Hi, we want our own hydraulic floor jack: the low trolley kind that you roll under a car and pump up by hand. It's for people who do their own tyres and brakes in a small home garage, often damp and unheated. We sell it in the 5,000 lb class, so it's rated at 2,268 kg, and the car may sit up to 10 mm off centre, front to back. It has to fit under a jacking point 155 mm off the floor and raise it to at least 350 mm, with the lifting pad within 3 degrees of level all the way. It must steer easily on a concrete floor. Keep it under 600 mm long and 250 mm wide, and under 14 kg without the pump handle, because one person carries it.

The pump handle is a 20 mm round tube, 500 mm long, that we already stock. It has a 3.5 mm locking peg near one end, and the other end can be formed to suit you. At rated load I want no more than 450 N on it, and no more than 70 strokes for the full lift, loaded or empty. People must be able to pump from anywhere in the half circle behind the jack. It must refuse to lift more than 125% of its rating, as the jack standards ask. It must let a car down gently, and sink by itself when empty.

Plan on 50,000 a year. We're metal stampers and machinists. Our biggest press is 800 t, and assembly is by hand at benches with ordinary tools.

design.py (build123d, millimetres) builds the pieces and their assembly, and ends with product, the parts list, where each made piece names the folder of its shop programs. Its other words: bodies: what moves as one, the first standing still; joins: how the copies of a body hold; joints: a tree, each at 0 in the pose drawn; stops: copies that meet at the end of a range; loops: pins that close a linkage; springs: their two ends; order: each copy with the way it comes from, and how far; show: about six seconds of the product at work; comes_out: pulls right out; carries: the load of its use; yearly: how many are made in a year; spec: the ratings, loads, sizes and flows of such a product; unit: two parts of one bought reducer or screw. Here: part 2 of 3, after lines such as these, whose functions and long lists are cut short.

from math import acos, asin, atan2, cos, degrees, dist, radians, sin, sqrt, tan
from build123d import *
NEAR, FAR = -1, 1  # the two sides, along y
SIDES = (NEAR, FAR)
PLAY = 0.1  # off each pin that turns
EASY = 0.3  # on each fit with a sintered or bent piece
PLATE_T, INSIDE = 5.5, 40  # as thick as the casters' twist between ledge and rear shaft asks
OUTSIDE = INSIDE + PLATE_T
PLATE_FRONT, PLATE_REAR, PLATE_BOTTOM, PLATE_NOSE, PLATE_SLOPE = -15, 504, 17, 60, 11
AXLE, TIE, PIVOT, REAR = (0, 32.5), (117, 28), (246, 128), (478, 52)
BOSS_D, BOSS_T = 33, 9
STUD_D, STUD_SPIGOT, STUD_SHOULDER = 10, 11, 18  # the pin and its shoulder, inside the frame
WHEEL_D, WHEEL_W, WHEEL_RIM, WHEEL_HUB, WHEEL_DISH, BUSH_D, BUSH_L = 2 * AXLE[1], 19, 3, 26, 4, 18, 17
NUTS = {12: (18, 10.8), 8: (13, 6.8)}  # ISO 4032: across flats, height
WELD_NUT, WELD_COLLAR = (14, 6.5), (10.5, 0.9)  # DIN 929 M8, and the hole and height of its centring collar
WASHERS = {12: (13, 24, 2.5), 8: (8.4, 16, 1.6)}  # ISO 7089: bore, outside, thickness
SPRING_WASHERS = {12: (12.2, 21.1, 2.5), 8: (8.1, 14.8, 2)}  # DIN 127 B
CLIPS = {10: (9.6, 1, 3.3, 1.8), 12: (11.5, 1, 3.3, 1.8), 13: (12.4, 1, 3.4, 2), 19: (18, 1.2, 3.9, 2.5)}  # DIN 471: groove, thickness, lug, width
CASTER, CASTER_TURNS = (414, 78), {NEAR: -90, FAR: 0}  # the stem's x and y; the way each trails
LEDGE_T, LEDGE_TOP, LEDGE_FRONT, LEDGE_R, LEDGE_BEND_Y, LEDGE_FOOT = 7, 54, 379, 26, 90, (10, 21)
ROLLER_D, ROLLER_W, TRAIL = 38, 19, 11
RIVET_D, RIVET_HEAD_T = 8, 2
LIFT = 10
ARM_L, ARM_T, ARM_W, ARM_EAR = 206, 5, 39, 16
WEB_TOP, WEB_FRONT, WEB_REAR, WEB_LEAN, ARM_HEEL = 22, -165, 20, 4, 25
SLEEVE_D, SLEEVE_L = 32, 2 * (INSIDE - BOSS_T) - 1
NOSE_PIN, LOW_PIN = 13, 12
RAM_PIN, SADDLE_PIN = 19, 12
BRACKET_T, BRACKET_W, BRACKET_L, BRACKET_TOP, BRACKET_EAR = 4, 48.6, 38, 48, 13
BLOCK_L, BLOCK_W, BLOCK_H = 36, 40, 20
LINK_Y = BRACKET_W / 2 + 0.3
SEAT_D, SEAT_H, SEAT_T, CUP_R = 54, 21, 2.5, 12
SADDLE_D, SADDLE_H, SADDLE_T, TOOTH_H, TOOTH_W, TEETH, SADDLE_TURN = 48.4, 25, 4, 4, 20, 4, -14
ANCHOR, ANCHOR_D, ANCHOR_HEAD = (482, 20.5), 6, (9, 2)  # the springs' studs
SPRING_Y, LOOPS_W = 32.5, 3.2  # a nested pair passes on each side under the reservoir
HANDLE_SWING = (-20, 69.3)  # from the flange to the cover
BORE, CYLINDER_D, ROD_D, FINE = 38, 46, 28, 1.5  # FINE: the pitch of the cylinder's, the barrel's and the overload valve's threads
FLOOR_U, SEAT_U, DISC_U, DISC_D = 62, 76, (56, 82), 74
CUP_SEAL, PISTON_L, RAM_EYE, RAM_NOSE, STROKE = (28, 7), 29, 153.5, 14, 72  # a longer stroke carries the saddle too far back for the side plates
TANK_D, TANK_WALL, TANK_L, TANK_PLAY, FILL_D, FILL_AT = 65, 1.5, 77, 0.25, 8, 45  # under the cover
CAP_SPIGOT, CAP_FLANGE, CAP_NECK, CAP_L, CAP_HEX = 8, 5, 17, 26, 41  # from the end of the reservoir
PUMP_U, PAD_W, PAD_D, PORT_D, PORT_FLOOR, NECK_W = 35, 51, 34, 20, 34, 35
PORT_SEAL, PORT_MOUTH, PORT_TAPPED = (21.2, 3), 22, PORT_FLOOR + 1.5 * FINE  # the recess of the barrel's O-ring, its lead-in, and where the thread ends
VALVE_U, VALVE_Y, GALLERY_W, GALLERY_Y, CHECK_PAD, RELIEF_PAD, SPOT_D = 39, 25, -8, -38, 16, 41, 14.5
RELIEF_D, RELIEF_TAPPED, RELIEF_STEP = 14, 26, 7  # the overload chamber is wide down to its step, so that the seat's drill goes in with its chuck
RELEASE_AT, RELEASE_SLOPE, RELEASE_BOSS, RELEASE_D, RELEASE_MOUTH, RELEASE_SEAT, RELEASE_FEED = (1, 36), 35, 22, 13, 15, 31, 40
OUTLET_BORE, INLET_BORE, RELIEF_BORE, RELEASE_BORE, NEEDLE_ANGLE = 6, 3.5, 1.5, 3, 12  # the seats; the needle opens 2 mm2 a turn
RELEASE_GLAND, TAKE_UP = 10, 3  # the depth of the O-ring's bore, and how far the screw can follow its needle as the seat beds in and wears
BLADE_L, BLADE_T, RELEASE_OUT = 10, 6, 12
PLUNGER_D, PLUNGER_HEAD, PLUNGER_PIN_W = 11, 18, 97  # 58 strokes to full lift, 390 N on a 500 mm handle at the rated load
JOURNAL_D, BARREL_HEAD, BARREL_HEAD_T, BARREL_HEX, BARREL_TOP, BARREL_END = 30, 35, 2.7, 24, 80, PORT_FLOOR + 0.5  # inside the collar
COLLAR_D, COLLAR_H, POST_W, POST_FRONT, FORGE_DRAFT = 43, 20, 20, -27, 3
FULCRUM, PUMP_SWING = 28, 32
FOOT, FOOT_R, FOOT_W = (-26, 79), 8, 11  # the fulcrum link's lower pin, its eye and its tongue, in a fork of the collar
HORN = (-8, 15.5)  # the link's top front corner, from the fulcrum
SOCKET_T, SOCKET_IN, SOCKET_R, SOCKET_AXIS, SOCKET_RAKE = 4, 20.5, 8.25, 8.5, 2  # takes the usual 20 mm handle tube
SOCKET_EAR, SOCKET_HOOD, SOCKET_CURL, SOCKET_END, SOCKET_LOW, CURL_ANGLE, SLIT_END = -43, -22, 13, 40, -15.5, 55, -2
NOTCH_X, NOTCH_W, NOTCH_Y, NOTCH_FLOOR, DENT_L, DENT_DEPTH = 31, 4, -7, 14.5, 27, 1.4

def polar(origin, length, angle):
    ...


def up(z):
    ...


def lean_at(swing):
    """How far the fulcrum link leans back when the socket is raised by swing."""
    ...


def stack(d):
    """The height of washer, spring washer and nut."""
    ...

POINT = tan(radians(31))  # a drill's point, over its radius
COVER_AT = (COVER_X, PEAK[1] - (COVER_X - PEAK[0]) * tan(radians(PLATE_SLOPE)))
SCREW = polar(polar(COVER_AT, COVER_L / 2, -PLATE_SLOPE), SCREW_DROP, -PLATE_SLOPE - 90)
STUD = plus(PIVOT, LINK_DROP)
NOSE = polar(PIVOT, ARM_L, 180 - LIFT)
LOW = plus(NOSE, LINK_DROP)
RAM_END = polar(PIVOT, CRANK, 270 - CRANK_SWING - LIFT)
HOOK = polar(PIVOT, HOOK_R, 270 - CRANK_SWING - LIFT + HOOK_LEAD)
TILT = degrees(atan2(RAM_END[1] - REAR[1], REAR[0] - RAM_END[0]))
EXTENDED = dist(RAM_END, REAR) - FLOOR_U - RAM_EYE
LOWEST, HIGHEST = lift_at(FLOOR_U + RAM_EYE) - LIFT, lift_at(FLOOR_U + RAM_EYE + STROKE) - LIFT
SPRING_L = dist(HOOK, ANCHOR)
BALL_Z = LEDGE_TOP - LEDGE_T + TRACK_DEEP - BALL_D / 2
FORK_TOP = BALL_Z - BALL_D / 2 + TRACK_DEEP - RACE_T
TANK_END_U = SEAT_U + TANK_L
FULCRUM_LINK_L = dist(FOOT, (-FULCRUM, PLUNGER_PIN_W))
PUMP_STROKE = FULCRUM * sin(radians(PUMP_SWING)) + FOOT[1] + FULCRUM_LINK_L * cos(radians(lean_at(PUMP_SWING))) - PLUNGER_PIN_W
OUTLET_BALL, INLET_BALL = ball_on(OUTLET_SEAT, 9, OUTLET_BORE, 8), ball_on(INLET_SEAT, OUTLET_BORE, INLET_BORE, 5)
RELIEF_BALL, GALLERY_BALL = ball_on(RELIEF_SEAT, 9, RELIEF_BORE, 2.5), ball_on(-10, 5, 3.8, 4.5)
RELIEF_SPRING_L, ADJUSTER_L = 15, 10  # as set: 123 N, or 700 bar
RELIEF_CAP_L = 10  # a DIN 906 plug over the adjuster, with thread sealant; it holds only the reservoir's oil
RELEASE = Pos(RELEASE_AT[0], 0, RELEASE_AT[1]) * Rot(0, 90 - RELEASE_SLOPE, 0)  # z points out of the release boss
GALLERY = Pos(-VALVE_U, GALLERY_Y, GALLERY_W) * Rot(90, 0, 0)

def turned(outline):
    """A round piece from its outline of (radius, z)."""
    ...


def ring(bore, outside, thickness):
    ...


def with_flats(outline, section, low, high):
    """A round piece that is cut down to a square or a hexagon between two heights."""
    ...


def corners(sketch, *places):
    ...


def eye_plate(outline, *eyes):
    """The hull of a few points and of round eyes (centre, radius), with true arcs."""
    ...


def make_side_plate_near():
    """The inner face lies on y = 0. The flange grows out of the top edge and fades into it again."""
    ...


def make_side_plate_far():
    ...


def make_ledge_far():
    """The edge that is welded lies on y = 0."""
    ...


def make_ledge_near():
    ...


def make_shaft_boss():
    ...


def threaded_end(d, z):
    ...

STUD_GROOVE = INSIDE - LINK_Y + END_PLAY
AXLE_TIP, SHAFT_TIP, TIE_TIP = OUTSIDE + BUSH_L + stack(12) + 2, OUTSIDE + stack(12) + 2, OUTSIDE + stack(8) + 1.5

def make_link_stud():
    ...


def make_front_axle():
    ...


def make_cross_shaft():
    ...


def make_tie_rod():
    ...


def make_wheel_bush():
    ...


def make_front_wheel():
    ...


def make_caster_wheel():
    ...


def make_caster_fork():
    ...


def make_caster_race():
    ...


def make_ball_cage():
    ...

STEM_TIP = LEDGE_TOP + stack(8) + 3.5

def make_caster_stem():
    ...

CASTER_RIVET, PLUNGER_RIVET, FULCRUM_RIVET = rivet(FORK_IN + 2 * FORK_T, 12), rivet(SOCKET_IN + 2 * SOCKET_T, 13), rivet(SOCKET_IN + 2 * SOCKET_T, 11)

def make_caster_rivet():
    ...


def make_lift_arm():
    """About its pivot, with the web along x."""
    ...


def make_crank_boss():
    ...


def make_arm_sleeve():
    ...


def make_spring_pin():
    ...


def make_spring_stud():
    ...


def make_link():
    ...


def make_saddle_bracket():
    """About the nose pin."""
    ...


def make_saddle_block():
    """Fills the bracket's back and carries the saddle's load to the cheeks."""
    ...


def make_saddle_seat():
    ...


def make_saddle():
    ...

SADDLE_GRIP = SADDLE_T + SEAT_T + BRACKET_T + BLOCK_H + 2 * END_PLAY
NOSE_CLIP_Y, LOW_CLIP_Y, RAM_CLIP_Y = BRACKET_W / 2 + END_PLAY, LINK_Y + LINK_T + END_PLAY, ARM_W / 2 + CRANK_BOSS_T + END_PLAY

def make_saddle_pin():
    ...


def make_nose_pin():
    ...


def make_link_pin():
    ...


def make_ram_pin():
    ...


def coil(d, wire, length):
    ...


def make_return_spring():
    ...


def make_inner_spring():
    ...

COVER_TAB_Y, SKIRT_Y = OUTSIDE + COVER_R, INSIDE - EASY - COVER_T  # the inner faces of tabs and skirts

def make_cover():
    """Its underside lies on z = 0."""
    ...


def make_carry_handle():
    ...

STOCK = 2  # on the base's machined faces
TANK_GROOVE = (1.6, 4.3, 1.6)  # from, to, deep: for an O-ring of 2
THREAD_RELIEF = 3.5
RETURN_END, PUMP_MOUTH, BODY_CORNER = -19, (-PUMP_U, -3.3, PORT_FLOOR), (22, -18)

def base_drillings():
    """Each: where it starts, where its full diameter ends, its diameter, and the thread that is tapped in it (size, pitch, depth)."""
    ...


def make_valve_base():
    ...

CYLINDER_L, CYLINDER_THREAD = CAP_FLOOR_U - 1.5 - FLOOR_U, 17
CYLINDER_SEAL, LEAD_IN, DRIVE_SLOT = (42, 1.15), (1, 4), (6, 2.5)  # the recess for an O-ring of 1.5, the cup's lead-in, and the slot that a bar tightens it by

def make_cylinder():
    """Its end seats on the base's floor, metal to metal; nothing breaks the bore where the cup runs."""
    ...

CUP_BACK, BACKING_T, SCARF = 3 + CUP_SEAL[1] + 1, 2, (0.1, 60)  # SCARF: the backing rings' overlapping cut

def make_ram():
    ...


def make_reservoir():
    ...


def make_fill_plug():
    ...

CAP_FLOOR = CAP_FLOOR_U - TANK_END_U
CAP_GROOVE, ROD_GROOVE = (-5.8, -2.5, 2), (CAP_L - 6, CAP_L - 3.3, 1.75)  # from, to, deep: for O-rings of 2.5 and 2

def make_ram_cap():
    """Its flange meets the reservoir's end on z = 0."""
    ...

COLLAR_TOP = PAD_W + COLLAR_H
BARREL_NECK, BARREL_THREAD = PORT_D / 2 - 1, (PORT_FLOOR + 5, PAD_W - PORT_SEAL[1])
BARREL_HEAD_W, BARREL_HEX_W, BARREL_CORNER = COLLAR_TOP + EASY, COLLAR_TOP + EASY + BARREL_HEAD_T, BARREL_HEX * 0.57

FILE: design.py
BARREL_OUTLINE = [(PLUNGER_D / 2, BARREL_END), (BARREL_NECK, BARREL_END), (BARREL_NECK, BARREL_THREAD[0] - 1), *[(PORT_D / 2, w) for w in BARREL_THREAD], (BARREL_NECK, BARREL_THREAD[1]), (BARREL_NECK, PAD_W),
                  (JOURNAL_D / 2 - PLAY, PAD_W), (JOURNAL_D / 2 - PLAY, BARREL_HEAD_W), (BARREL_HEAD / 2, BARREL_HEAD_W), (BARREL_HEAD / 2, BARREL_HEX_W), (BARREL_CORNER, BARREL_HEX_W),
                  (BARREL_CORNER, BARREL_TOP), (PLUNGER_D / 2 + 0.5, BARREL_TOP), (PLUNGER_D / 2, BARREL_TOP - 1.5)]


def make_pump_barrel():
    """Its shoulder seats on the pad, steel on iron, at 200 Nm, and takes the lever's moment; the O-ring under it only seals."""
    return with_flats(BARREL_OUTLINE, RegularPolygon(BARREL_HEX / 2, 6, major_radius=False), BARREL_HEX_W, BARREL_TOP)  # a socket wrench goes on before plunger and link


PLUNGER_R, PLUNGER_GROOVE = (PLUNGER_D - 0.05) / 2, (BARREL_END + 2.5, BARREL_END + 5.5, 4.3)  # from, to, radius: for an O-ring of 1.5 and its backing ring
PLUNGER_TOP = PLUNGER_PIN_W + 8
PLUNGER_OUTLINE = [(0, BARREL_END), (PLUNGER_R - 0.5, BARREL_END), (PLUNGER_R, BARREL_END + 1), (PLUNGER_R, PLUNGER_GROOVE[0]), (PLUNGER_GROOVE[2], PLUNGER_GROOVE[0]), (PLUNGER_GROOVE[2], PLUNGER_GROOVE[1]),
                   (PLUNGER_R, PLUNGER_GROOVE[1]), (PLUNGER_R, BARREL_TOP), (PLUNGER_HEAD / 2, BARREL_TOP), (PLUNGER_HEAD / 2, PLUNGER_TOP - 1), (PLUNGER_HEAD / 2 - 1, PLUNGER_TOP), (0, PLUNGER_TOP)]


def make_plunger():
    """It sweeps the whole barrel, so the pump drives out its own air."""
    with BuildPart() as plunger:
        add(turned(PLUNGER_OUTLINE))
        with Locations(Pos(0, 0, PLUNGER_PIN_W) * Rot(90, 0, 0)):
            Hole((RIVET_D + 2 * PLAY) / 2)
    return plunger.part


FORK_REAR, FORK_SLOT, DOWEL_HOLE = -BARREL_HEAD / 2 - 1, FOOT_W + 1, RIVET_D - 0.03  # a bought dowel is pressed into holes of the undersize reamer


def collar_forging():
    """Parted on y = 0."""
    r, draft = COLLAR_D / 2, tan(radians(FORGE_DRAFT))
    with BuildPart() as forging:
        with BuildSketch(Plane.XY.offset(PAD_W - 2 * STOCK)):
            add(eye_plate([(POST_FRONT, POST_W / 2), (POST_FRONT - POST_W / 2 * draft, 0), (POST_FRONT, -POST_W / 2)], ((0, 0), r)))
        extrude(amount=COLLAR_H + 4 * STOCK)
        with BuildSketch(Plane.XZ), Locations((0, PAD_W + COLLAR_H / 2)):
            Rectangle(2 * COLLAR_D, COLLAR_H + 2 * STOCK)
        extrude(amount=COLLAR_D, both=True, taper=FORGE_DRAFT, mode=Mode.INTERSECT)
        with BuildSketch(Plane.XZ):  # the boss for the link's pin
            add(eye_plate([(POST_FRONT + 1, COLLAR_TOP - FOOT_R), (FORK_REAR + 2, COLLAR_TOP - FOOT_R)], (FOOT, FOOT_R + 0.5)))
        extrude(amount=POST_W / 2, both=True, taper=FORGE_DRAFT)
    return forging.part


def make_swivel_collar():
    with BuildPart() as collar:
        add(collar_forging())
        split(bisect_by=Plane.XY.offset(PAD_W))
        with BuildSketch(Plane.XY.offset(COLLAR_TOP)):
            Rectangle(2 * COLLAR_D, 2 * COLLAR_D)
            with Locations((FORK_REAR, 0)):
                Rectangle(COLLAR_D, POST_W, align=(Align.MAX, Align.CENTER), mode=Mode.SUBTRACT)
            Rectangle(2 * COLLAR_D, FORK_SLOT)
        extrude(amount=COLLAR_H, mode=Mode.SUBTRACT)
        with Locations((0, 0, COLLAR_TOP)):
            Hole(JOURNAL_D / 2, COLLAR_H)
        with Locations(Pos(FOOT[0], 0, FOOT[1]) * Rot(90, 0, 0)):
            Hole(DOWEL_HOLE / 2)
    return collar.part


FULCRUM_AT = polar((0, 0), FULCRUM, 180 - SOCKET_RAKE)  # in the socket
FULCRUM_LINK_HOLES = [((0, z), RIVET_D + PLAY) for z in (0, FULCRUM_LINK_L)]


def link_forging():
    """About its lower pin, parted on y = 0. The socket's hood lands on the horn's sloping back, which ends the upstroke."""
    slope, reach = radians(SOCKET_RAKE + PUMP_SWING + lean_at(PUMP_SWING)), SOCKET_HOOD - FULCRUM_AT[0] + 0.4
    root, tip = (((reach - z * sin(slope)) / cos(slope), FULCRUM_LINK_L + z) for z in (FOOT_R / 2, HORN[1]))
    with BuildPart() as forging:
        with BuildSketch(Plane.XZ):
            Polygon((HORN[0], FOOT_R + 1), (root[0], FOOT_R + 1), root, tip, (HORN[0], tip[1]), align=None)
            with Locations((0, FULCRUM_LINK_L)):
                Circle(FOOT_R - 0.5)
        extrude(amount=POST_W / 2, both=True, taper=FORGE_DRAFT)
        with BuildSketch(Plane.XZ):
            Circle(FOOT_R - 0.5)
            with Locations((HORN[0] + 1, 0)):
                Rectangle(root[0] - HORN[0] - 1, FULCRUM_LINK_L, align=Align.MIN)
        extrude(amount=FOOT_W / 2, both=True, taper=FORGE_DRAFT)
    return forging.part


def make_fulcrum_link():
    with BuildPart() as link:
        add(link_forging())
        for (x, z), d in FULCRUM_LINK_HOLES:
            with Locations(Pos(x, 0, z) * Rot(90, 0, 0)):
                Hole(d / 2)
    return link.part


SOCKET_FLAT = SOCKET_IN / 2 - SOCKET_R  # half the flat between two bends
SOCKET_HIGH, SOCKET_SIDE = SOCKET_AXIS + SOCKET_FLAT, SOCKET_AXIS - SOCKET_FLAT  # where the upper and the lower bends start
CURL_RUN = (SOCKET_IN / 2 - (SOCKET_R + 2 * SOCKET_T) * (1 - cos(radians(CURL_ANGLE)))) / sin(radians(CURL_ANGLE))
LIP_TOP = SOCKET_SIDE - (SOCKET_R + 2 * SOCKET_T) * sin(radians(CURL_ANGLE)) - CURL_RUN * cos(radians(CURL_ANGLE))
SOCKET_HOLES = [((0, 0), RIVET_D + EASY), (FULCRUM_AT, RIVET_D + EASY)]
LIP = [(SOCKET_CURL, LIP_TOP), (SOCKET_CURL, SOCKET_LOW), (SOCKET_END, SOCKET_LOW + 4), (SOCKET_END, LIP_TOP)]


def socket_cheek():
    ear = [(SOCKET_EAR + 3, SOCKET_HIGH - 0.5), (SOCKET_EAR, -4), (SOCKET_HOOD + 4, SOCKET_LOW)]
    with BuildSketch() as face:
        Polygon(*ear, (SOCKET_CURL - 6, SOCKET_LOW), (SOCKET_CURL, SLIT_END), (SOCKET_CURL, SOCKET_SIDE), (SOCKET_END, SOCKET_SIDE), (SOCKET_END, SOCKET_HIGH),
                (SOCKET_HOOD, SOCKET_HIGH), (SOCKET_HOOD, SOCKET_HIGH - 0.5), align=None)
        fillet(corners(face, *ear), 4)
    return face.sketch


def make_handle_socket():
    """About the plunger's rivet: one blank, folded over the top and closed underneath by two lips; lips and slits are welded."""
    t, half = SOCKET_T, SOCKET_IN / 2
    with BuildPart() as socket:
        with BuildSketch(Plane.XZ.offset(half)):
            add(socket_cheek())
            for centre, d in SOCKET_HOLES:
                with Locations(centre):
                    Circle(d / 2, mode=Mode.SUBTRACT)
        extrude(amount=t)
        with BuildSketch(Plane.YZ.offset(SOCKET_CURL)):
            with BuildLine():
                curl = JernArc((-half, SOCKET_SIDE), (0, -1), SOCKET_R, CURL_ANGLE)
                run = PolarLine(curl @ 1, CURL_RUN, direction=curl % 1)
                JernArc(run @ 1, run % 1, 2 * t, -CURL_ANGLE)
                offset(amount=t, side=Side.RIGHT)
            make_face()
        extrude(amount=SOCKET_END - SOCKET_CURL, dir=(1, 0, 0))
        with BuildSketch(Plane.XZ):
            Polygon(*LIP, align=None)
        extrude(amount=t, dir=(0, -1, 0))
        mirror(about=Plane.XZ)
        with BuildSketch(Plane.YZ.offset(SOCKET_HOOD)), Locations((0, SOCKET_AXIS)):
            RectangleRounded(SOCKET_IN + 2 * t, SOCKET_IN + 2 * t, SOCKET_R + t)
            RectangleRounded(SOCKET_IN, SOCKET_IN, SOCKET_R, mode=Mode.SUBTRACT)
            with Locations((0, SOCKET_FLAT)):
                Rectangle(2 * SOCKET_IN, SOCKET_IN, align=(Align.CENTER, Align.MIN), mode=Mode.INTERSECT)
        extrude(amount=SOCKET_END - SOCKET_HOOD)
        with BuildSketch(Plane.XY.offset(NOTCH_FLOOR)):  # a bayonet notch for the handle's pin, with a cutter's round ends
            for end in ((SOCKET_END, 0), (NOTCH_X, NOTCH_Y)):
                SlotArc(Edge.make_line((NOTCH_X, 0), end), NOTCH_W)
        extrude(amount=SOCKET_IN, mode=Mode.SUBTRACT)
        top = SOCKET_AXIS + half + t
        with BuildSketch(Plane.XZ):  # the flat on the hood
            Polygon((SOCKET_HOOD, top - DENT_DEPTH), (SOCKET_HOOD + DENT_L, top), (SOCKET_HOOD, top), align=None)
        extrude(amount=SOCKET_IN, both=True, mode=Mode.SUBTRACT)
    return socket.part


def make_plunger_rivet():
    return turned(PLUNGER_RIVET)


def make_fulcrum_rivet():
    return turned(FULCRUM_RIVET)


NEEDLE_SEAT = -RELEASE_SEAT - (9 - RELEASE_BORE) / 2 * POINT
NEEDLE = [(r, NEEDLE_SEAT + (r - RELEASE_BORE / 2) / tan(radians(NEEDLE_ANGLE))) for r in (1, 2.5)]
RELEASE_TIP, RELEASE_THREAD, RELEASE_GROOVE = NEEDLE[0][1], (-17, -9), (-6, -3.3, 4.9)  # groove: from, to, radius
RELEASE_SHOULDER, RELEASE_NECK = TAKE_UP - RELEASE_GLAND, 4.3  # the thread ends in a relief, so that the screw tightens on its needle alone
RELEASE_R = RELEASE_D / 2 - 0.15  # the thread guides it, and its O-ring holds only the reservoir's oil
RELEASE_OUTLINE = [(0, RELEASE_TIP), *NEEDLE, (NEEDLE[1][0], RELEASE_THREAD[0]), (RELEASE_NECK, RELEASE_THREAD[0]), (5, RELEASE_THREAD[0] + 0.7), (5, RELEASE_THREAD[1]),
                   (RELEASE_NECK, RELEASE_THREAD[1]), (RELEASE_NECK, RELEASE_SHOULDER), (RELEASE_R, RELEASE_SHOULDER), (RELEASE_R, RELEASE_GROOVE[0]),
                   (RELEASE_GROOVE[2], RELEASE_GROOVE[0]), (RELEASE_GROOVE[2], RELEASE_GROOVE[1]), (RELEASE_R, RELEASE_GROOVE[1]), (RELEASE_R, RELEASE_OUT - 0.5), (RELEASE_R - 0.5, RELEASE_OUT), (0, RELEASE_OUT)]


def make_release_screw():
    """The pump handle's end fits over its blade."""
    with BuildPart() as screw:
        add(turned(RELEASE_OUTLINE))
        with BuildSketch(Plane.XY.offset(RELEASE_OUT)), GridLocations(0, BLADE_T + RELEASE_D, 1, 2):
            Rectangle(2 * RELEASE_D, RELEASE_D)
        extrude(amount=-BLADE_L, mode=Mode.SUBTRACT)
    return screw.part


PLUG_L, PLUG_COLLAR, PLUG_HEX, PLUG_RING_T = 8, (14, 3), (10, 6), 1  # solid, of class 10.9, as it holds the load's oil: 30 Nm on its ring
PLUG_TOP = PLUG_COLLAR[1] + PLUG_HEX[1]
PLUG_OUTLINE = [*reversed([(r, -z) for r, z in threaded_end(10, PLUG_L)]), (5, 0), (PLUG_COLLAR[0] / 2, 0), (PLUG_COLLAR[0] / 2, PLUG_COLLAR[1]),
                (PLUG_HEX[0] * 0.57, PLUG_COLLAR[1]), (PLUG_HEX[0] * 0.57, PLUG_TOP), (0, PLUG_TOP)]

def make_valve_plug():
    return with_flats(PLUG_OUTLINE, RegularPolygon(PLUG_HEX[0] / 2, 6, major_radius=False), PLUG_COLLAR[1], PLUG_TOP)


GUIDE_SEAT, RELIEF_LIFT = 3, 1  # where the spring stands, above the ball's top; the stem meets the adjuster after the lift
GUIDE_TOP = GUIDE_SEAT + RELIEF_SPRING_L - RELIEF_LIFT
GUIDE_OUTLINE = [(0, 0), (2, -0.6), (4.2, 0.8), (4.2, GUIDE_SEAT), (2.4, GUIDE_SEAT), (2.4, GUIDE_TOP), (0, GUIDE_TOP)]
GUIDE_W = RELIEF_BALL + 1.25 * sqrt(1 + 0.3**2)
RELIEF_SPRING_D, RELIEF_WIRE = 8.4, 1.6


def make_ball_guide():
    return turned(GUIDE_OUTLINE)


def make_overload_spring():
    return coil(RELIEF_SPRING_D, RELIEF_WIRE, RELIEF_SPRING_L)


# Standard parts
def hexagon(flats, height):
    with BuildPart() as piece:
        with BuildSketch():
            RegularPolygon(flats / 2, 6, major_radius=False)
        extrude(amount=height)
        bevel = flats * 0.1 * tan(radians(30))
        add(turned([(0, 0), (flats / 2, 0), (flats * 0.6, bevel), (flats * 0.6, height - bevel), (flats / 2, height), (0, height)]), mode=Mode.INTERSECT)
    return piece.part


def make_nut(d, sizes=None):
    with BuildPart() as nut:
        add(hexagon(*sizes or NUTS[d]))
        Hole(d / 2)
    return nut.part


def make_lock_nut():
    with BuildPart() as nut:
        add([make_nut(8), turned([(4, 6.8), (6.1, 6.8), (6.1, 8.3), (5.2, 9.2), (4, 9.2)])])
    return nut.part


def make_weld_nut():
    with BuildPart() as nut:
        add([make_nut(8, WELD_NUT), up(-WELD_COLLAR[1]) * ring(8, WELD_COLLAR[0] - PLAY, WELD_COLLAR[1])])
    return nut.part


def split_ring(bore, outside, t, gap=0.6, lean=30):
    with BuildPart() as washer:
        add(ring(bore, outside, t))
        with Locations(Location((outside / 2, 0, t / 2), (lean, 0, 0))):
            Box(outside / 2, gap, 4 * t, mode=Mode.SUBTRACT)
    return washer.part


def make_circlip(d):
    (groove, t, lug, width), gap, wide = CLIPS[d], 3.2, 3.4
    inner, across = groove / 2, (gap + wide) / 2
    with BuildPart() as clip:
        with BuildSketch():
            with Locations((0, 0.2 * width)):
                Circle(inner + 0.8 * width)
            with Locations((-across, -0.6 * inner), (across, -0.6 * inner)):
                Rectangle(wide, inner + lug, align=(Align.CENTER, Align.MAX))
            Circle(inner + lug, mode=Mode.INTERSECT)
            Circle(inner, mode=Mode.SUBTRACT)
            Rectangle(gap, inner + 2 * lug, align=(Align.CENTER, Align.MAX), mode=Mode.SUBTRACT)
            down = sqrt((inner + lug - 1.7) ** 2 - across**2)
            with Locations((-across, -down), (across, -down)):
                Circle(0.85, mode=Mode.SUBTRACT)
        extrude(amount=t)
    return clip.part


def make_cover_screw():
    with BuildPart() as screw:
        add([hexagon(13, 5.3), turned([(0, -16), (3.4, -16), (4, -15.4), (4, 0), (0, 0)])])
    return screw.part


def keyed(outline, flats, depth):
    """A round screw with a hexagon socket in its top."""
    with BuildPart() as screw:
        add(turned(outline))
        with BuildSketch(Plane.XY.offset(outline[-1][1])):
            RegularPolygon(flats / 2, 6, major_radius=False)
        extrude(amount=-depth, mode=Mode.SUBTRACT)
    return screw.part


def make_set_screw(d, length, flats, depth):
    return keyed([(0, -length), (d / 2 - 0.6, -length), (d / 2, 0.6 - length), (d / 2, 0), (0, 0)], flats, depth)


def make_dowel(d, length):
    return turned([(0, 0), (0.4 * d, 0), (d / 2, 0.1 * d), (d / 2, length - 0.1 * d), (0.4 * d, length), (0, length)])


def make_piston_cup():
    """With its lips as they stand before fitting."""
    r, w, h = CUP_SEAL[0] / 2, (BORE - CUP_SEAL[0]) / 2, CUP_SEAL[1]
    return turned([(r + a * w, b * h) for a, b in ((0.5, 0.55), (0.2, 1), (0, 1), (-0.07, 0.82), (0.02, 0.4), (0.02, 0), (0.98, 0), (0.98, 0.4), (1.07, 0.82), (1, 1), (0.8, 1))])


def o_ring(bore, cord):
    return Torus((bore + cord) / 2, cord / 2)


def out(place, y, side, turn=0):
    """At y from the middle on that side, with z pointing outward."""
    return Pos(place[0], side * y, place[1]) * Rot(-side * 90, 0, 0) * Rot(0, 0, turn)


def middle(groove):
    return (groove[0] + groove[1]) / 2


ARM = Pos(PIVOT[0], 0, PIVOT[1]) * Rot(0, LIFT + WEB_LEAN, 0)
HEAD = Pos(NOSE[0], 0, NOSE[1])
SADDLE = HEAD * Pos(0, 0, BRACKET_TOP + SEAT_T)
COVER = Pos(COVER_AT[0], 0, COVER_AT[1]) * Rot(0, PLATE_SLOPE, 0)
UNIT = Pos(REAR[0], 0, REAR[1]) * Rot(0, TILT, 0)
AXIS = UNIT * Rot(0, -90, 0)  # z is u
PUMP, CHECK, RELIEF = UNIT * Pos(-PUMP_U, 0, 0), UNIT * Pos(-VALVE_U, VALVE_Y, 0), UNIT * Pos(-VALVE_U, -VALVE_Y, 0)
SOCKET, FULCRUM_LINK = PUMP * up(PLUNGER_PIN_W) * Rot(0, -SOCKET_RAKE, 0), PUMP * Pos(FOOT[0], 0, FOOT[1]) * Rot(0, lean_at(0), 0)
CASTERS = [Pos(CASTER[0], side * CASTER[1], 0) * Rot(0, 0, CASTER_TURNS[side]) for side in SIDES]
ROLLERS = [place * out((TRAIL, ROLLER_D / 2), 0, NEAR) for place in CASTERS]
SPRINGS = [Plane((HOOK[0], side * SPRING_Y, HOOK[1]), z_dir=(ANCHOR[0] - HOOK[0], 0, ANCHOR[1] - HOOK[1])).location for side in SIDES]
BIG_NUTS = [out(place, OUTSIDE + y, side, turn) for place, y, turn in ((AXLE, BUSH_L, 30), (PIVOT, 0, 15), (REAR, 0, 0)) for side in SIDES]
SMALL_NUTS = [out(TIE, OUTSIDE, side, 30) for side in SIDES] + [Pos(CASTER[0], side * CASTER[1], LEDGE_TOP) for side in SIDES]


if __name__ == "__main__":
    assembly = Compound(children=[
        Pos(0, -INSIDE, 0) * make_side_plate_near(),  # Side plate near-1
        Pos(0, INSIDE, 0) * make_side_plate_far(),  # Side plate far-1
        Pos(0, -OUTSIDE, 0) * make_ledge_near(),  # Ledge near-1
        Pos(0, OUTSIDE, 0) * make_ledge_far(),  # Ledge far-1
        *[out(place, INSIDE - BOSS_T, side) * make_shaft_boss() for side in SIDES for place in (PIVOT, REAR)],  # Shaft boss
        *[out(STUD, -INSIDE, -side) * make_link_stud() for side in SIDES],  # Link stud
        *[out(ANCHOR, -INSIDE, -side) * make_spring_stud() for side in SIDES],  # Spring stud
        out(AXLE, 0, NEAR) * make_front_axle(),  # Front axle-1
        out(TIE, 0, NEAR) * make_tie_rod(),  # Tie rod-1
        *[out(place, 0, NEAR) * make_cross_shaft() for place in (PIVOT, REAR)],  # Cross shaft
        *[out(AXLE, OUTSIDE, side) * make_wheel_bush() for side in SIDES],  # Wheel bush
        *[out(AXLE, OUTSIDE + 0.4, side) * make_front_wheel() for side in SIDES],  # Front wheel
        *[place * ring(*WASHERS[12]) for place in BIG_NUTS],  # Washer M12
        *[place * up(WASHERS[12][2]) * split_ring(*SPRING_WASHERS[12]) for place in BIG_NUTS],  # Spring washer M12
        *[place * up(stack(12) - NUTS[12][1]) * make_nut(12) for place in BIG_NUTS],  # Nut M12
        *[place * ring(*WASHERS[8]) for place in SMALL_NUTS],  # Washer M8
        *[place * up(WASHERS[8][2]) * split_ring(*SPRING_WASHERS[8]) for place in SMALL_NUTS],  # Spring washer M8
        *[place * up(stack(8) - NUTS[8][1]) * make_nut(8) for place in SMALL_NUTS[:2]],  # Nut M8
        *[place * up(stack(8) - NUTS[8][1]) * make_lock_nut() for place in SMALL_NUTS[2:]],  # Lock nut
        *[place * make_caster_fork() for place in CASTERS],  # Caster fork
        *[Pos(place.position) * make_caster_stem() for place in CASTERS],  # Caster stem
        *[place * up(FORK_TOP) * make_caster_race() for place in CASTERS],  # Caster race
        *[place * up(BALL_Z) * make_ball_cage() for place in CASTERS],  # Ball cage
        *[place * up(-ROLLER_W / 2) * make_caster_wheel() for place in ROLLERS],  # Caster wheel
        *[place * make_caster_rivet() for place in ROLLERS],  # Caster rivet
        ARM * make_lift_arm(),  # Lift arm-1
        out(PIVOT, -SLEEVE_L / 2, NEAR) * make_arm_sleeve(),  # Arm sleeve-1
        *[out(RAM_END, ARM_W / 2, side) * make_crank_boss() for side in SIDES],  # Crank boss
        out(HOOK, 0, NEAR) * make_spring_pin(),  # Spring pin-1
        *[place * make_return_spring() for place in SPRINGS],  # Return spring
        *[place * make_inner_spring() for place in SPRINGS],  # Inner spring
        *[out(STUD, LINK_Y, side, side * LIFT) * make_link() for side in SIDES],  # Link
        HEAD * make_saddle_bracket(),  # Saddle bracket-1
        HEAD * up(BRACKET_TOP - BRACKET_T - BLOCK_H / 2) * make_saddle_block(),  # Saddle block-1
        HEAD * up(BRACKET_TOP) * make_saddle_seat(),  # Saddle seat-1
        SADDLE * Rot(0, 0, SADDLE_TURN) * make_saddle(),  # Saddle-1
        SADDLE * up(SADDLE_T) * Rot(180, 0, 0) * make_saddle_pin(),  # Saddle pin-1
        out(NOSE, 0, NEAR) * make_nose_pin(),  # Nose pin-1
        out(LOW, 0, NEAR) * make_link_pin(),  # Link pin-1
        out(RAM_END, 0, NEAR) * make_ram_pin(),  # Ram pin-1
        *[out(STUD, STUD_GROOVE - INSIDE, -side) * make_circlip(STUD_D) for side in SIDES],  # Snap ring 10
        *[out(LOW, LOW_CLIP_Y, side, -85) * make_circlip(LOW_PIN) for side in SIDES],  # Snap ring 12
        SADDLE * up(SADDLE_T - SADDLE_GRIP) * Rot(180, 0, 0) * make_circlip(SADDLE_PIN),  # Snap ring 12-3
        *[out(NOSE, NOSE_CLIP_Y, side, -45) * make_circlip(NOSE_PIN) for side in SIDES],  # Snap ring 13
        *[out(RAM_END, RAM_CLIP_Y, side, 90 + side * 90) * make_circlip(RAM_PIN) for side in SIDES],  # Snap ring 19
        COVER * make_cover(),  # Cover-1
        *[out(SCREW, -SKIRT_Y, -side, side * PLATE_SLOPE) * make_weld_nut() for side in SIDES],  # Weld nut
        *[out(SCREW, OUTSIDE, side) * make_cover_screw() for side in SIDES],  # Cover screw
        Pos(PIVOT[0], 0, PIVOT[1]) * make_carry_handle(),  # Carry handle-1
        UNIT * make_valve_base(),  # Valve base-1
        AXIS * up(FLOOR_U + CYLINDER_SEAL[1] / 2) * o_ring(39, 1.5),  # Cylinder O-ring-1
        AXIS * up(FLOOR_U) * make_cylinder(),  # Cylinder-1
        AXIS * up(FLOOR_U + EXTENDED) * make_ram(),  # Ram-1
        AXIS * up(FLOOR_U + EXTENDED + CUP_BACK) * Rot(180, 0, 0) * make_piston_cup(),  # Piston cup-1
        AXIS * up(FLOOR_U + EXTENDED + CUP_BACK) * split_ring(CUP_SEAL[0], BORE, BACKING_T, *SCARF),  # Cup backing ring-1
        AXIS * up(SEAT_U) * make_reservoir(),  # Reservoir-1
        AXIS * Pos(TANK_D / 2, 0, SEAT_U + FILL_AT) * Rot(0, 90, 0) * make_fill_plug(),  # Fill plug-1
        AXIS * up(TANK_END_U) * make_ram_cap(),  # Ram cap-1
        AXIS * up(SEAT_U + middle(TANK_GROOVE)) * o_ring(65, 2),  # Base O-ring-1
        AXIS * up(TANK_END_U + middle(CAP_GROOVE)) * o_ring(58, 2.5),  # Cap O-ring-1
        AXIS * up(TANK_END_U + middle(ROD_GROOVE)) * o_ring(27.5, 2),  # Rod O-ring-1
        CHECK * up(INLET_BALL) * Sphere(2.5),  # Inlet ball-1
        CHECK * up(OUTLET_BALL) * Sphere(4),  # Outlet ball-1
        RELIEF * up(RELIEF_BALL) * Sphere(1.25),  # Overload ball-1
        RELIEF * up(GUIDE_W) * make_ball_guide(),  # Ball guide-1
        RELIEF * up(GUIDE_W + GUIDE_SEAT) * make_overload_spring(),  # Overload spring-1
        RELIEF * up(GUIDE_W + GUIDE_SEAT + RELIEF_SPRING_L + ADJUSTER_L) * make_set_screw(RELIEF_D, ADJUSTER_L, 6, 5),  # Overload adjuster-1
        RELIEF * up(RELIEF_PAD - 1) * make_set_screw(RELIEF_D, RELIEF_CAP_L, 7, 5),  # Overload cap-1
        CHECK * up(CHECK_PAD) * ring(10.2, PLUG_COLLAR[0], PLUG_RING_T),  # Plug ring-1
        CHECK * up(CHECK_PAD + PLUG_RING_T) * make_valve_plug(),  # Valve plug-1
        UNIT * GALLERY * up(GALLERY_BALL) * Sphere(2.25),  # Gallery ball-1
        UNIT * GALLERY * up(GALLERY_BALL + 2.25 + 6) * make_set_screw(6, 6, 3, 2.3),  # Gallery screw-1
        UNIT * RELEASE * make_release_screw(),  # Release screw-1
        UNIT * RELEASE * up(middle(RELEASE_GROOVE)) * o_ring(9.5, 2),  # Release O-ring-1
        PUMP * up(PAD_W - PORT_SEAL[1] / 2 - 0.3) * o_ring(18, 2),  # Barrel O-ring-1
        PUMP * make_pump_barrel(),  # Pump barrel-1
        PUMP * make_swivel_collar(),  # Swivel collar-1
        FULCRUM_LINK * make_fulcrum_link(),  # Fulcrum link-1
        FULCRUM_LINK * out((0, 0), -POST_W / 2, FAR) * make_dowel(RIVET_D, POST_W),  # Fulcrum dowel-1
        PUMP * make_plunger(),  # Plunger-1
        PUMP * up(middle(PLUNGER_GROOVE) - 0.5) * o_ring(8.5, 1.5),  # Plunger O-ring-1
        PUMP * up(PLUNGER_GROOVE[1] - 1) * split_ring(2 * PLUNGER_GROOVE[2], PLUNGER_D, 1, *SCARF),  # Backing ring-1
        SOCKET * make_handle_socket(),  # Handle socket-1
        SOCKET * Rot(90, 0, 0) * make_plunger_rivet(),  # Plunger rivet-1
        FULCRUM_LINK * up(FULCRUM_LINK_L) * Rot(90, 0, 0) * make_fulcrum_rivet(),  # Fulcrum rivet-1
    ])


def at(place):
    return list(place.position)


def way(place):
    return list(place.z_axis.direction)


def xz(place, y=0):
    return [place[0], y, place[1]]


def copies(name, *numbers):
    return [f"{name}-{n}" for n in numbers]


def ones(*names):
    return [f"{name}-1" for name in names]


def thread(male, d, pitch, start, end):
    return {"male": male, "d": d, "pitch": pitch, "from": list(start), "to": list(end)}


def made(name, material, finish, **more):
    return {name: {"folder": name.lower().replace(" ", "_"), "material": material, "finish": finish, **more}}


def bought(what, material, finish, **more):
    return {"bought": what, "material": material, "finish": finish, **more}


def hinge(name, on, moves, where, axis=(0, 1, 0), **more):
    return {"name": name, "type": "hinge", "on": on, "moves": moves, "at": where, "axis": list(axis), **more}


def slide(name, on, moves, place, travel, **more):
    return {"name": name, "type": "slide", "on": on, "moves": moves, "at": at(place), "axis": way(place), "range": travel, **more}


def put(names, source=None, travel=40, **more):
    return {"put": [names] if isinstance(names, str) else names, **({"from": list(source), "travel": travel} if source else {}), **more}


def group(name, *steps):
    return {"group": name, "steps": list(steps)}


def fasten(size, numbers, source, nut=None):
    """Washer, spring washer and nut."""
    return [put(copies(f"{name} M{size}", *numbers), source) for name in ("Washer", "Spring washer")] + [put(nut or copies(f"Nut M{size}", *numbers), source)]


PAINT, ZINC, DARK = "#cfd1d3 paint", "zinc steel", "blackened steel"
S355 = "structural steel S355"  # as sheet, the cold-forming S355MC, which bends round one thickness
S235, DC01, C10C, BORON, CRMO = "mild steel S235", "steel DC01", "cold-heading steel C10C", "bolt steel 23MnB4", "alloy steel 42CrMo4"
MNCR = "case-hardening steel 16MnCr5"  # headed and welded, not hardened
UP, DOWN, FRONT, ABOVE, OUTWARD = (0, 0, 1), (0, 0, -1), way(AXIS), way(UNIT), {NEAR: (0, -1, 0), FAR: (0, 1, 0)}
HANDS = [(1, "near", NEAR), (2, "far", FAR)]

RELEASE_TURNS, OUTLET_LIFT, INLET_LIFT = 2, CHECK_PAD + PLUG_RING_T - PLUG_L - OUTLET_BALL - 4, OUTLET_BALL - 4 - INLET_BALL - 2.5

UNDER_PLUNGER = at(UNIT * Pos(PUMP_MOUTH) * up(-1.5))
RATED_N, RATED_BAR = 22250, 660  # near the saddle's lowest: 600 bar to hold the load, and a tenth more for the pins' friction

product = {
    "name": "Hydraulic trolley jack, 2,268 kg",
    "yearly": 50000,
    "pieces": {  # the oil, 0.12 litre of ISO VG 15, goes in before the fill plug and is not listed
        **made("Side plate near", S355, PAINT), **made("Side plate far", S355, PAINT),
        **made("Ledge near", S355, PAINT), **made("Ledge far", S355, PAINT),
        **made("Shaft boss", MNCR, PAINT), **made("Link stud", MNCR, PAINT), **made("Spring stud", C10C, PAINT),
        **made("Front axle", CRMO, ZINC, threads=[thread(True, 12, 1.75, (0, 0, s * AXLE_TIP), (0, 0, s * (AXLE_TIP - 16))) for s in SIDES]),
        **made("Tie rod", C10C, ZINC, threads=[thread(True, 8, 1.25, (0, 0, s * TIE_TIP), (0, 0, s * (TIE_TIP - 11))) for s in SIDES]),
        **made("Cross shaft", CRMO, ZINC, threads=[thread(True, 12, 1.75, (0, 0, s * SHAFT_TIP), (0, 0, s * (SHAFT_TIP - 16))) for s in SIDES]),
        **made("Wheel bush", C10C, ZINC), **made("Front wheel", "sintered steel", PAINT),
        **made("Caster fork", S355, ZINC), **made("Caster race", S355, ZINC), **made("Caster stem", BORON, ZINC, threads=[thread(True, 8, 1.25, (0, 0, STEM_TIP), (0, 0, STEM_TIP - 12))]),
        **made("Caster wheel", "sintered steel", PAINT), **made("Caster rivet", C10C, ZINC, set=True),
        **made("Lift arm", S355, PAINT), **made("Arm sleeve", S355, PAINT), **made("Crank boss", S355, PAINT), **made("Spring pin", MNCR, PAINT),
        **made("Return spring", "spring steel", "spring steel"), **made("Inner spring", "spring steel", "spring steel"), **made("Link", S355, ZINC),
        **made("Saddle bracket", S355, PAINT), **made("Saddle block", S235, PAINT), **made("Saddle seat", DC01, PAINT),
        **made("Saddle", S355, ZINC), **made("Saddle pin", C10C, ZINC),
        **made("Nose pin", BORON, ZINC), **made("Link pin", BORON, ZINC), **made("Ram pin", CRMO, DARK),
        **made("Cover", DC01, PAINT),
        **made("Carry handle", "PP", "#cfd1d3 plastic"),
        **made("Valve base", "ductile iron", PAINT, threads=[
            thread(False, CYLINDER_D, FINE, (-SEAT_U, 0, 0), (-FLOOR_U - THREAD_RELIEF, 0, 0)),
            thread(False, PORT_D, FINE, (-PUMP_U, 0, PAD_W - PORT_SEAL[1]), (-PUMP_U, 0, PORT_TAPPED)),
            *[thread(False, *tap[:2], start, Vector(start) + (Vector(end) - Vector(start)).normalized() * tap[2]) for start, end, _, tap in base_drillings() if tap]]),
        **made("Cylinder", CRMO, DARK, threads=[thread(True, CYLINDER_D, FINE, (0, 0, z), (0, 0, z + CYLINDER_THREAD)) for z in (0, CYLINDER_L - CYLINDER_THREAD)]),
        **made("Ram", "steel C45", "chrome"), **made("Reservoir", S235, PAINT), **made("Fill plug", "rubber NBR", "black rubber"),
        **made("Ram cap", "steel C45", PAINT, threads=[thread(False, CYLINDER_D, FINE, (0, 0, -CAP_SPIGOT), (0, 0, CAP_FLOOR - THREAD_RELIEF))]),
        **made("Valve plug", BORON, ZINC, threads=[thread(True, 10, 1, (0, 0, -PLUG_L), (0, 0, -PLUG_RING_T))]),
        **made("Ball guide", C10C, DARK), **made("Overload spring", "spring steel", "spring steel"),
        **made("Release screw", BORON, ZINC, threads=[thread(True, 10, 1, (0, 0, RELEASE_THREAD[0]), (0, 0, RELEASE_THREAD[1]))]),
        **made("Pump barrel", CRMO, ZINC, threads=[thread(True, PORT_D, FINE, (0, 0, BARREL_THREAD[0]), (0, 0, BARREL_THREAD[1]))]),
        **made("Swivel collar", "steel C45", PAINT), **made("Fulcrum link", "steel C45", ZINC), **made("Plunger", CRMO, "chrome"), **made("Handle socket", S355, ZINC),
        **made("Plunger rivet", BORON, ZINC, set=True), **made("Fulcrum rivet", BORON, ZINC, set=True),
        **{f"Washer M{d}": {"bought": f"ISO7089 M{d}"} for d in WASHERS},
        **{f"Spring washer M{d}": bought(f"spring lock washer M{d}, DIN 127 B, " + " x ".join(map(str, sizes)), ZINC, ZINC) for d, sizes in SPRING_WASHERS.items()},
        **{f"Nut M{d}": {"bought": f"ISO4032 M{d}"} for d in NUTS},
        **{f"Snap ring {d}": bought(f"shaft circlip DIN 471 {d} x {t}, groove {groove} x {t + 0.1:.1f}", "spring steel", ZINC, flexible=True) for d, (groove, t, _, _) in CLIPS.items()},
        "Lock nut": {"bought": "ISO7040 M8"}, "Cover screw": {"bought": "ISO4017 M8x16"}, "Gallery screw": {"bought": "ISO4026 M6x6"},
        "Fulcrum dowel": bought("hardened dowel pin 8 m6 x 20, steel, ISO 8734", "hardened steel, 60 HRC", "ground steel"),
        **{f"{name} ball": {"bought": f"BALL {d}"} for name, d in (("Inlet", 5), ("Outlet", 8), ("Overload", 2.5), ("Gallery", 4.5))},
        **{f"{name} O-ring": {"bought": f"ORING {size}", "material": "rubber NBR"} for name, size in (("Base", "65x2"), ("Cap", "58x2.5"), ("Rod", "27.5x2"), ("Cylinder", "39x1.5"), ("Barrel", "18x2"), ("Release", "9.5x2"), ("Plunger", "8.5x1.5"))},
        "Plug ring": bought("flat sealing ring DIN 7603 10 x 14 x 1, copper", "copper, annealed", "copper"),
        "Weld nut": bought("hexagon weld nut DIN 929 M8, plain steel", S235, PAINT, threads=[thread(False, 8, 1.25, (0, 0, -WELD_COLLAR[1]), (0, 0, WELD_NUT[1]))]),
        "Backing ring": bought("scarf-cut back-up ring 8.6 x 11 x 1, PTFE", "PTFE", "white plastic", flexible=True),
        "Piston cup": bought("hydraulic piston seal 28 x 38 x 7, polyurethane u-cup of 95 Shore A, 700 bar with its back-up ring", "TPU", "blue"),
        "Cup backing ring": bought("scarf-cut back-up ring 28 x 38 x 2, acetal, 700 bar", "acetal (POM)", "white plastic", flexible=True),
        "Ball cage": bought("caster thrust ball cage 26 x 32, 16 hardened balls of 4, greased", "bearing steel 100Cr6", "steel, oiled"),
        "Overload adjuster": bought("set screw M14 x 1.5 x 10, fine pitch, hexagon socket 6, with locking patch", "steel", DARK, threads=[thread(True, RELIEF_D, FINE, (0, 0, 0), (0, 0, -ADJUSTER_L))]),
        "Overload cap": bought("taper screw plug DIN906 M14x1.5, steel, hexagon socket 7", S235, ZINC, threads=[{**thread(True, RELIEF_D, FINE, (0, 0, 0), (0, 0, -RELIEF_CAP_L)), "taper": "1:16"}]),  # drawn without its taper
    },
    "bodies": {  # pins that float in both their eyes, and the casters' ball cages, are counted with one neighbour
        "frame": ones("Side plate near", "Side plate far"),
        "arm": ones("Lift arm", "Arm sleeve", "Spring pin", "Ram pin") + copies("Crank boss", 1, 2) + copies("Snap ring 19", 1, 2),
        "bracket": ones("Saddle bracket", "Saddle block", "Saddle seat", "Saddle pin", "Nose pin", "Link pin") + copies("Snap ring 12", 1, 2, 3) + copies("Snap ring 13", 1, 2),
        "saddle": ones("Saddle"),
        "carry handle": ones("Carry handle"),
        **{f"{hand} link": copies("Link", n) for n, hand, _ in HANDS},
        **{f"{hand} wheel": copies("Front wheel", n) for n, hand, _ in HANDS},
        **{f"{hand} caster": [f"{name}-{n}" for name in ("Caster fork", "Caster race", "Caster rivet")] for n, hand, _ in HANDS},
        **{f"{hand} caster wheel": copies("Caster wheel", n) for n, hand, _ in HANDS},
        "unit": ones("Valve base", "Cylinder O-ring", "Cylinder", "Reservoir", "Fill plug", "Ram cap", "Base O-ring", "Cap O-ring", "Rod O-ring", "Overload spring",
                     "Overload adjuster", "Overload cap", "Gallery ball", "Gallery screw", "Barrel O-ring", "Pump barrel", "Plug ring", "Valve plug"),
        "ram": ones("Ram", "Piston cup", "Cup backing ring"),
        "collar": ones("Swivel collar", "Fulcrum dowel"),
        "fulcrum link": ones("Fulcrum link"),
        "plunger": ones("Plunger", "Plunger O-ring", "Backing ring"),
        "socket": ones("Handle socket", "Plunger rivet", "Fulcrum rivet"),
        "release screw": ones("Release screw", "Release O-ring"),
        "inlet ball": ones("Inlet ball"), "outlet ball": ones("Outlet ball"), "overload ball": ones("Overload ball", "Ball guide"),
    },
    "joins": [  # welds are MIG fillets, where nothing else is said
        *[[copy, f"Side plate {hand}-1", "weld"] for n, hand, _ in HANDS for copy in (f"Ledge {hand}-1", f"Link stud-{n}", f"Spring stud-{n}", *copies("Shaft boss", 2 * n - 1, 2 * n))],
        ["Arm sleeve-1", "Lift arm-1", "weld"], ["Spring pin-1", "Lift arm-1", "weld"], *[[f"Crank boss-{n}", "Lift arm-1", "weld"] for n in (1, 2)],
        ["Saddle block-1", "Saddle bracket-1", "weld"], ["Saddle seat-1", "Saddle bracket-1", "weld"],
        *[[f"Caster {name}-{n}", f"Caster fork-{n}", how] for name, how in (("race", "weld"), ("rivet", "stake")) for n in (1, 2)],
        ["Fulcrum dowel-1", "Swivel collar-1", "press"],
        ["Plunger rivet-1", "Handle socket-1", "stake"], ["Fulcrum rivet-1", "Handle socket-1", "stake"],
        *[[f"Weld nut-{n}", "Cover-1", "weld"] for n in (1, 2)],  # projection welds
        ["Fill plug-1", "Reservoir-1", "snap"], ["Piston cup-1", "Ram-1", "snap"],  # the plug is squeezed through its hole, the cup stretched over a lip
    ],
    "joints": [
        hinge("lift", "frame", "arm", xz(PIVOT), range=[LOWEST, HIGHEST], after={"carry handle": 60}, holds_by="load"),  # the oil behind the outlet ball and the release needle holds it
        hinge("level", "arm", "bracket", xz(NOSE)),
        *[hinge(f"{hand} link", "frame", f"{hand} link", xz(STUD, side * LINK_Y)) for _, hand, side in HANDS],
        hinge("saddle", "bracket", "saddle", at(SADDLE), UP),
        hinge("rock", "frame", "unit", xz(REAR)),
        slide("ram", "unit", "ram", AXIS * up(FLOOR_U), [-EXTENDED, STROKE - EXTENDED]),
        hinge("swivel", "unit", "collar", at(PUMP * up(PAD_W)), ABOVE, holds_by="hand"),
        hinge("fulcrum link", "collar", "fulcrum link", at(FULCRUM_LINK)),
        slide("plunger", "collar", "plunger", PUMP * up(PLUNGER_PIN_W), [0, PUMP_STROKE]),
        hinge("pump", "plunger", "socket", at(SOCKET), OUTWARD[NEAR], range=[0, PUMP_SWING], holds_by="hand"),
        {"name": "release", "type": "screw", "on": "unit", "moves": "release screw", "at": at(UNIT * RELEASE), "axis": way(UNIT * RELEASE), "pitch": 1, "range": [0, 360 * 12], "comes_out": True},
        slide("outlet valve", "unit", "outlet ball", CHECK * up(OUTLET_BALL), [0, OUTLET_LIFT], holds_by="load"),
        slide("inlet valve", "unit", "inlet ball", CHECK * up(INLET_BALL), [0, INLET_LIFT], holds_by="load"),
        slide("overload valve", "unit", "overload ball", RELIEF * up(RELIEF_BALL), [0, RELIEF_LIFT]),
        hinge("carry handle", "frame", "carry handle", xz(PIVOT), range=list(HANDLE_SWING), holds_by="hand"),
        *[hinge(f"{hand} wheel", "frame", f"{hand} wheel", xz(AXLE, side * (OUTSIDE + BUSH_L / 2))) for _, hand, side in HANDS],
        *[hinge(f"{hand} caster", "frame", f"{hand} caster", at(CASTERS[n - 1] * up(FORK_TOP)), UP) for n, hand, _ in HANDS],
        *[hinge(f"{hand} caster wheel", f"{hand} caster", f"{hand} caster wheel", at(ROLLERS[n - 1]), way(ROLLERS[n - 1])) for n, hand, _ in HANDS],
    ],
    "loops": [
        *[{"between": [f"{hand} link", "bracket"], "at": xz(LOW, side * LINK_Y), "axis": [0, 1, 0]} for _, hand, side in HANDS],
        {"between": ["ram", "arm"], "at": xz(RAM_END), "axis": [0, 1, 0]},
        {"between": ["fulcrum link", "socket"], "at": at(FULCRUM_LINK * up(FULCRUM_LINK_L)), "axis": [0, 1, 0]},
    ],
    "stops": [
        {"joint": "lift", "at": LOWEST, "between": ["Ram-1", "Valve base-1"]}, {"joint": "lift", "at": HIGHEST, "between": ["Ram-1", "Ram cap-1"]},
        {"joint": "pump", "at": 0, "between": ["Plunger-1", "Pump barrel-1"]}, {"joint": "pump", "at": PUMP_SWING, "between": ["Handle socket-1", "Fulcrum link-1"]},
        {"joint": "outlet valve", "at": 0, "between": ["Outlet ball-1", "Valve base-1"]}, {"joint": "outlet valve", "at": OUTLET_LIFT, "between": ["Outlet ball-1", "Valve plug-1"]},
        {"joint": "release", "at": 0, "between": ["Release screw-1", "Valve base-1"]},
        *[{"joint": "carry handle", "at": end, "between": ["Carry handle-1", copy]} for end, copy in zip(HANDLE_SWING, ones("Side plate near", "Cover"))],
        {"joint": "overload valve", "at": 0, "between": ["Overload ball-1", "Valve base-1"]}, {"joint": "overload valve", "at": RELIEF_LIFT, "between": ["Ball guide-1", "Overload adjuster-1"]},
        {"joint": "inlet valve", "at": 0, "between": ["Inlet ball-1", "Valve base-1"]},
        {"joint": "inlet valve", "at": INLET_LIFT, "between": ["Inlet ball-1", "Outlet ball-1"]},
    ],
    "springs": [*[{"copy": f"{name} spring-{n}", "from": ["arm", at(place)], "to": ["frame", at(place * up(SPRING_L))]} for name in ("Return", "Inner") for n, place in enumerate(SPRINGS, 1)],
                {"copy": "Overload spring-1", "from": ["overload ball", at(RELIEF * up(GUIDE_W + GUIDE_SEAT))], "to": ["unit", at(RELIEF * up(GUIDE_W + GUIDE_SEAT + RELIEF_SPRING_L))]}],
    "order": [
        *[group(f"{hand} frame", put(f"Side plate {hand}-1"), put(f"Ledge {hand}-1", OUTWARD[side]), put([f"Link stud-{n}", f"Spring stud-{n}", *copies("Shaft boss", 2 * n - 1, 2 * n)], OUTWARD[-side]),
                put(f"Link-{n}", OUTWARD[-side]), put(f"Snap ring 10-{n}", OUTWARD[-side])) for n, hand, side in HANDS],
        *[group(f"{hand} caster", put(f"Caster fork-{n}"), put(f"Caster race-{n}", UP), put(f"Caster stem-{n}", DOWN, 80), put(f"Caster wheel-{n}", DOWN), put(f"Caster rivet-{n}", way(ROLLERS[n - 1])))
          for n, hand, _ in HANDS],
        *[group(f"{hand} springs", put(f"Return spring-{n}"), put(f"Inner spring-{n}", way(SPRINGS[n - 1]), 260)) for n, hand, _ in HANDS],
        group("head", put("Saddle bracket-1"), put("Saddle block-1", (1, 0, 0), 60), put("Saddle seat-1", UP), put("Saddle-1", UP), put("Saddle pin-1", UP, 70), put("Snap ring 12-3", DOWN, 90)),
        group("cover", put("Cover-1"), *[put(f"Weld nut-{n}", OUTWARD[-side], 20) for n, _, side in HANDS]),
        group("ram", put("Ram-1"), put("Cup backing ring-1", [-v for v in FRONT]), put("Piston cup-1", [-v for v in FRONT])),
        group("cap", put("Ram cap-1"), put("Cap O-ring-1", [-v for v in FRONT]), put("Rod O-ring-1", FRONT)),
        group("release screw", put("Release screw-1"), put("Release O-ring-1", way(UNIT * RELEASE))),
        group("plunger", put("Plunger-1"), put("Backing ring-1", [-v for v in ABOVE]), put("Plunger O-ring-1", [-v for v in ABOVE])),
        group("barrel", put("Pump barrel-1"), put("Barrel O-ring-1", [-v for v in ABOVE])),
        group("unit", put("Valve base-1"), put(ones("Inlet ball", "Overload ball"), ABOVE, 70), put(ones("Outlet ball", "Ball guide"), ABOVE, 70), put("Overload spring-1", ABOVE, 70), put("Overload adjuster-1", ABOVE, 50),
              put("Plug ring-1", ABOVE), put(ones("Valve plug", "Overload cap"), ABOVE, 50), put("Gallery ball-1", OUTWARD[NEAR]), put("Gallery screw-1", OUTWARD[NEAR]),
              put("@release screw", way(UNIT * RELEASE), 60),
              put(ones("Cylinder O-ring", "Base O-ring"), FRONT), put("Cylinder-1", FRONT), put("@ram", FRONT, 130), put("Reservoir-1", FRONT, 200), put("@cap", FRONT, 130),
              put("Swivel collar-1", ABOVE), put("@barrel", ABOVE, 70), put("Fulcrum link-1", ABOVE), put("Fulcrum dowel-1", OUTWARD[NEAR]), put("@plunger", ABOVE, 80), put("Handle socket-1", ABOVE, 50),
              put(ones("Plunger rivet", "Fulcrum rivet"), OUTWARD[NEAR], 60), put("Fill plug-1", ABOVE)),
        group("arm", put("Lift arm-1"), *[put(f"Crank boss-{n}", OUTWARD[side]) for n, _, side in HANDS], put("Arm sleeve-1", OUTWARD[NEAR], 80), put("Spring pin-1", OUTWARD[NEAR], 80)),
        group("lift", put("@arm"), put("@head", UP, 100), put("Nose pin-1", OUTWARD[NEAR], 70), put("@unit", [-v for v in FRONT], 80), put("Ram pin-1", OUTWARD[NEAR], 70),
              *[put([f"Snap ring 13-{n}", f"Snap ring 19-{n}"], OUTWARD[side]) for n, _, side in HANDS]),
        put("@far frame"), put(["Front axle-1", "Tie rod-1", *copies("Cross shaft", 1, 2)], OUTWARD[NEAR], 60), put("@lift", OUTWARD[NEAR], 150),
        put("@near frame", OUTWARD[NEAR], 80), put("Link pin-1", OUTWARD[NEAR], 80),
        *[put(f"@{hand} springs", DOWN) for _, hand, _ in HANDS],  # each pair is hooked on the pin, then stretched to its stud
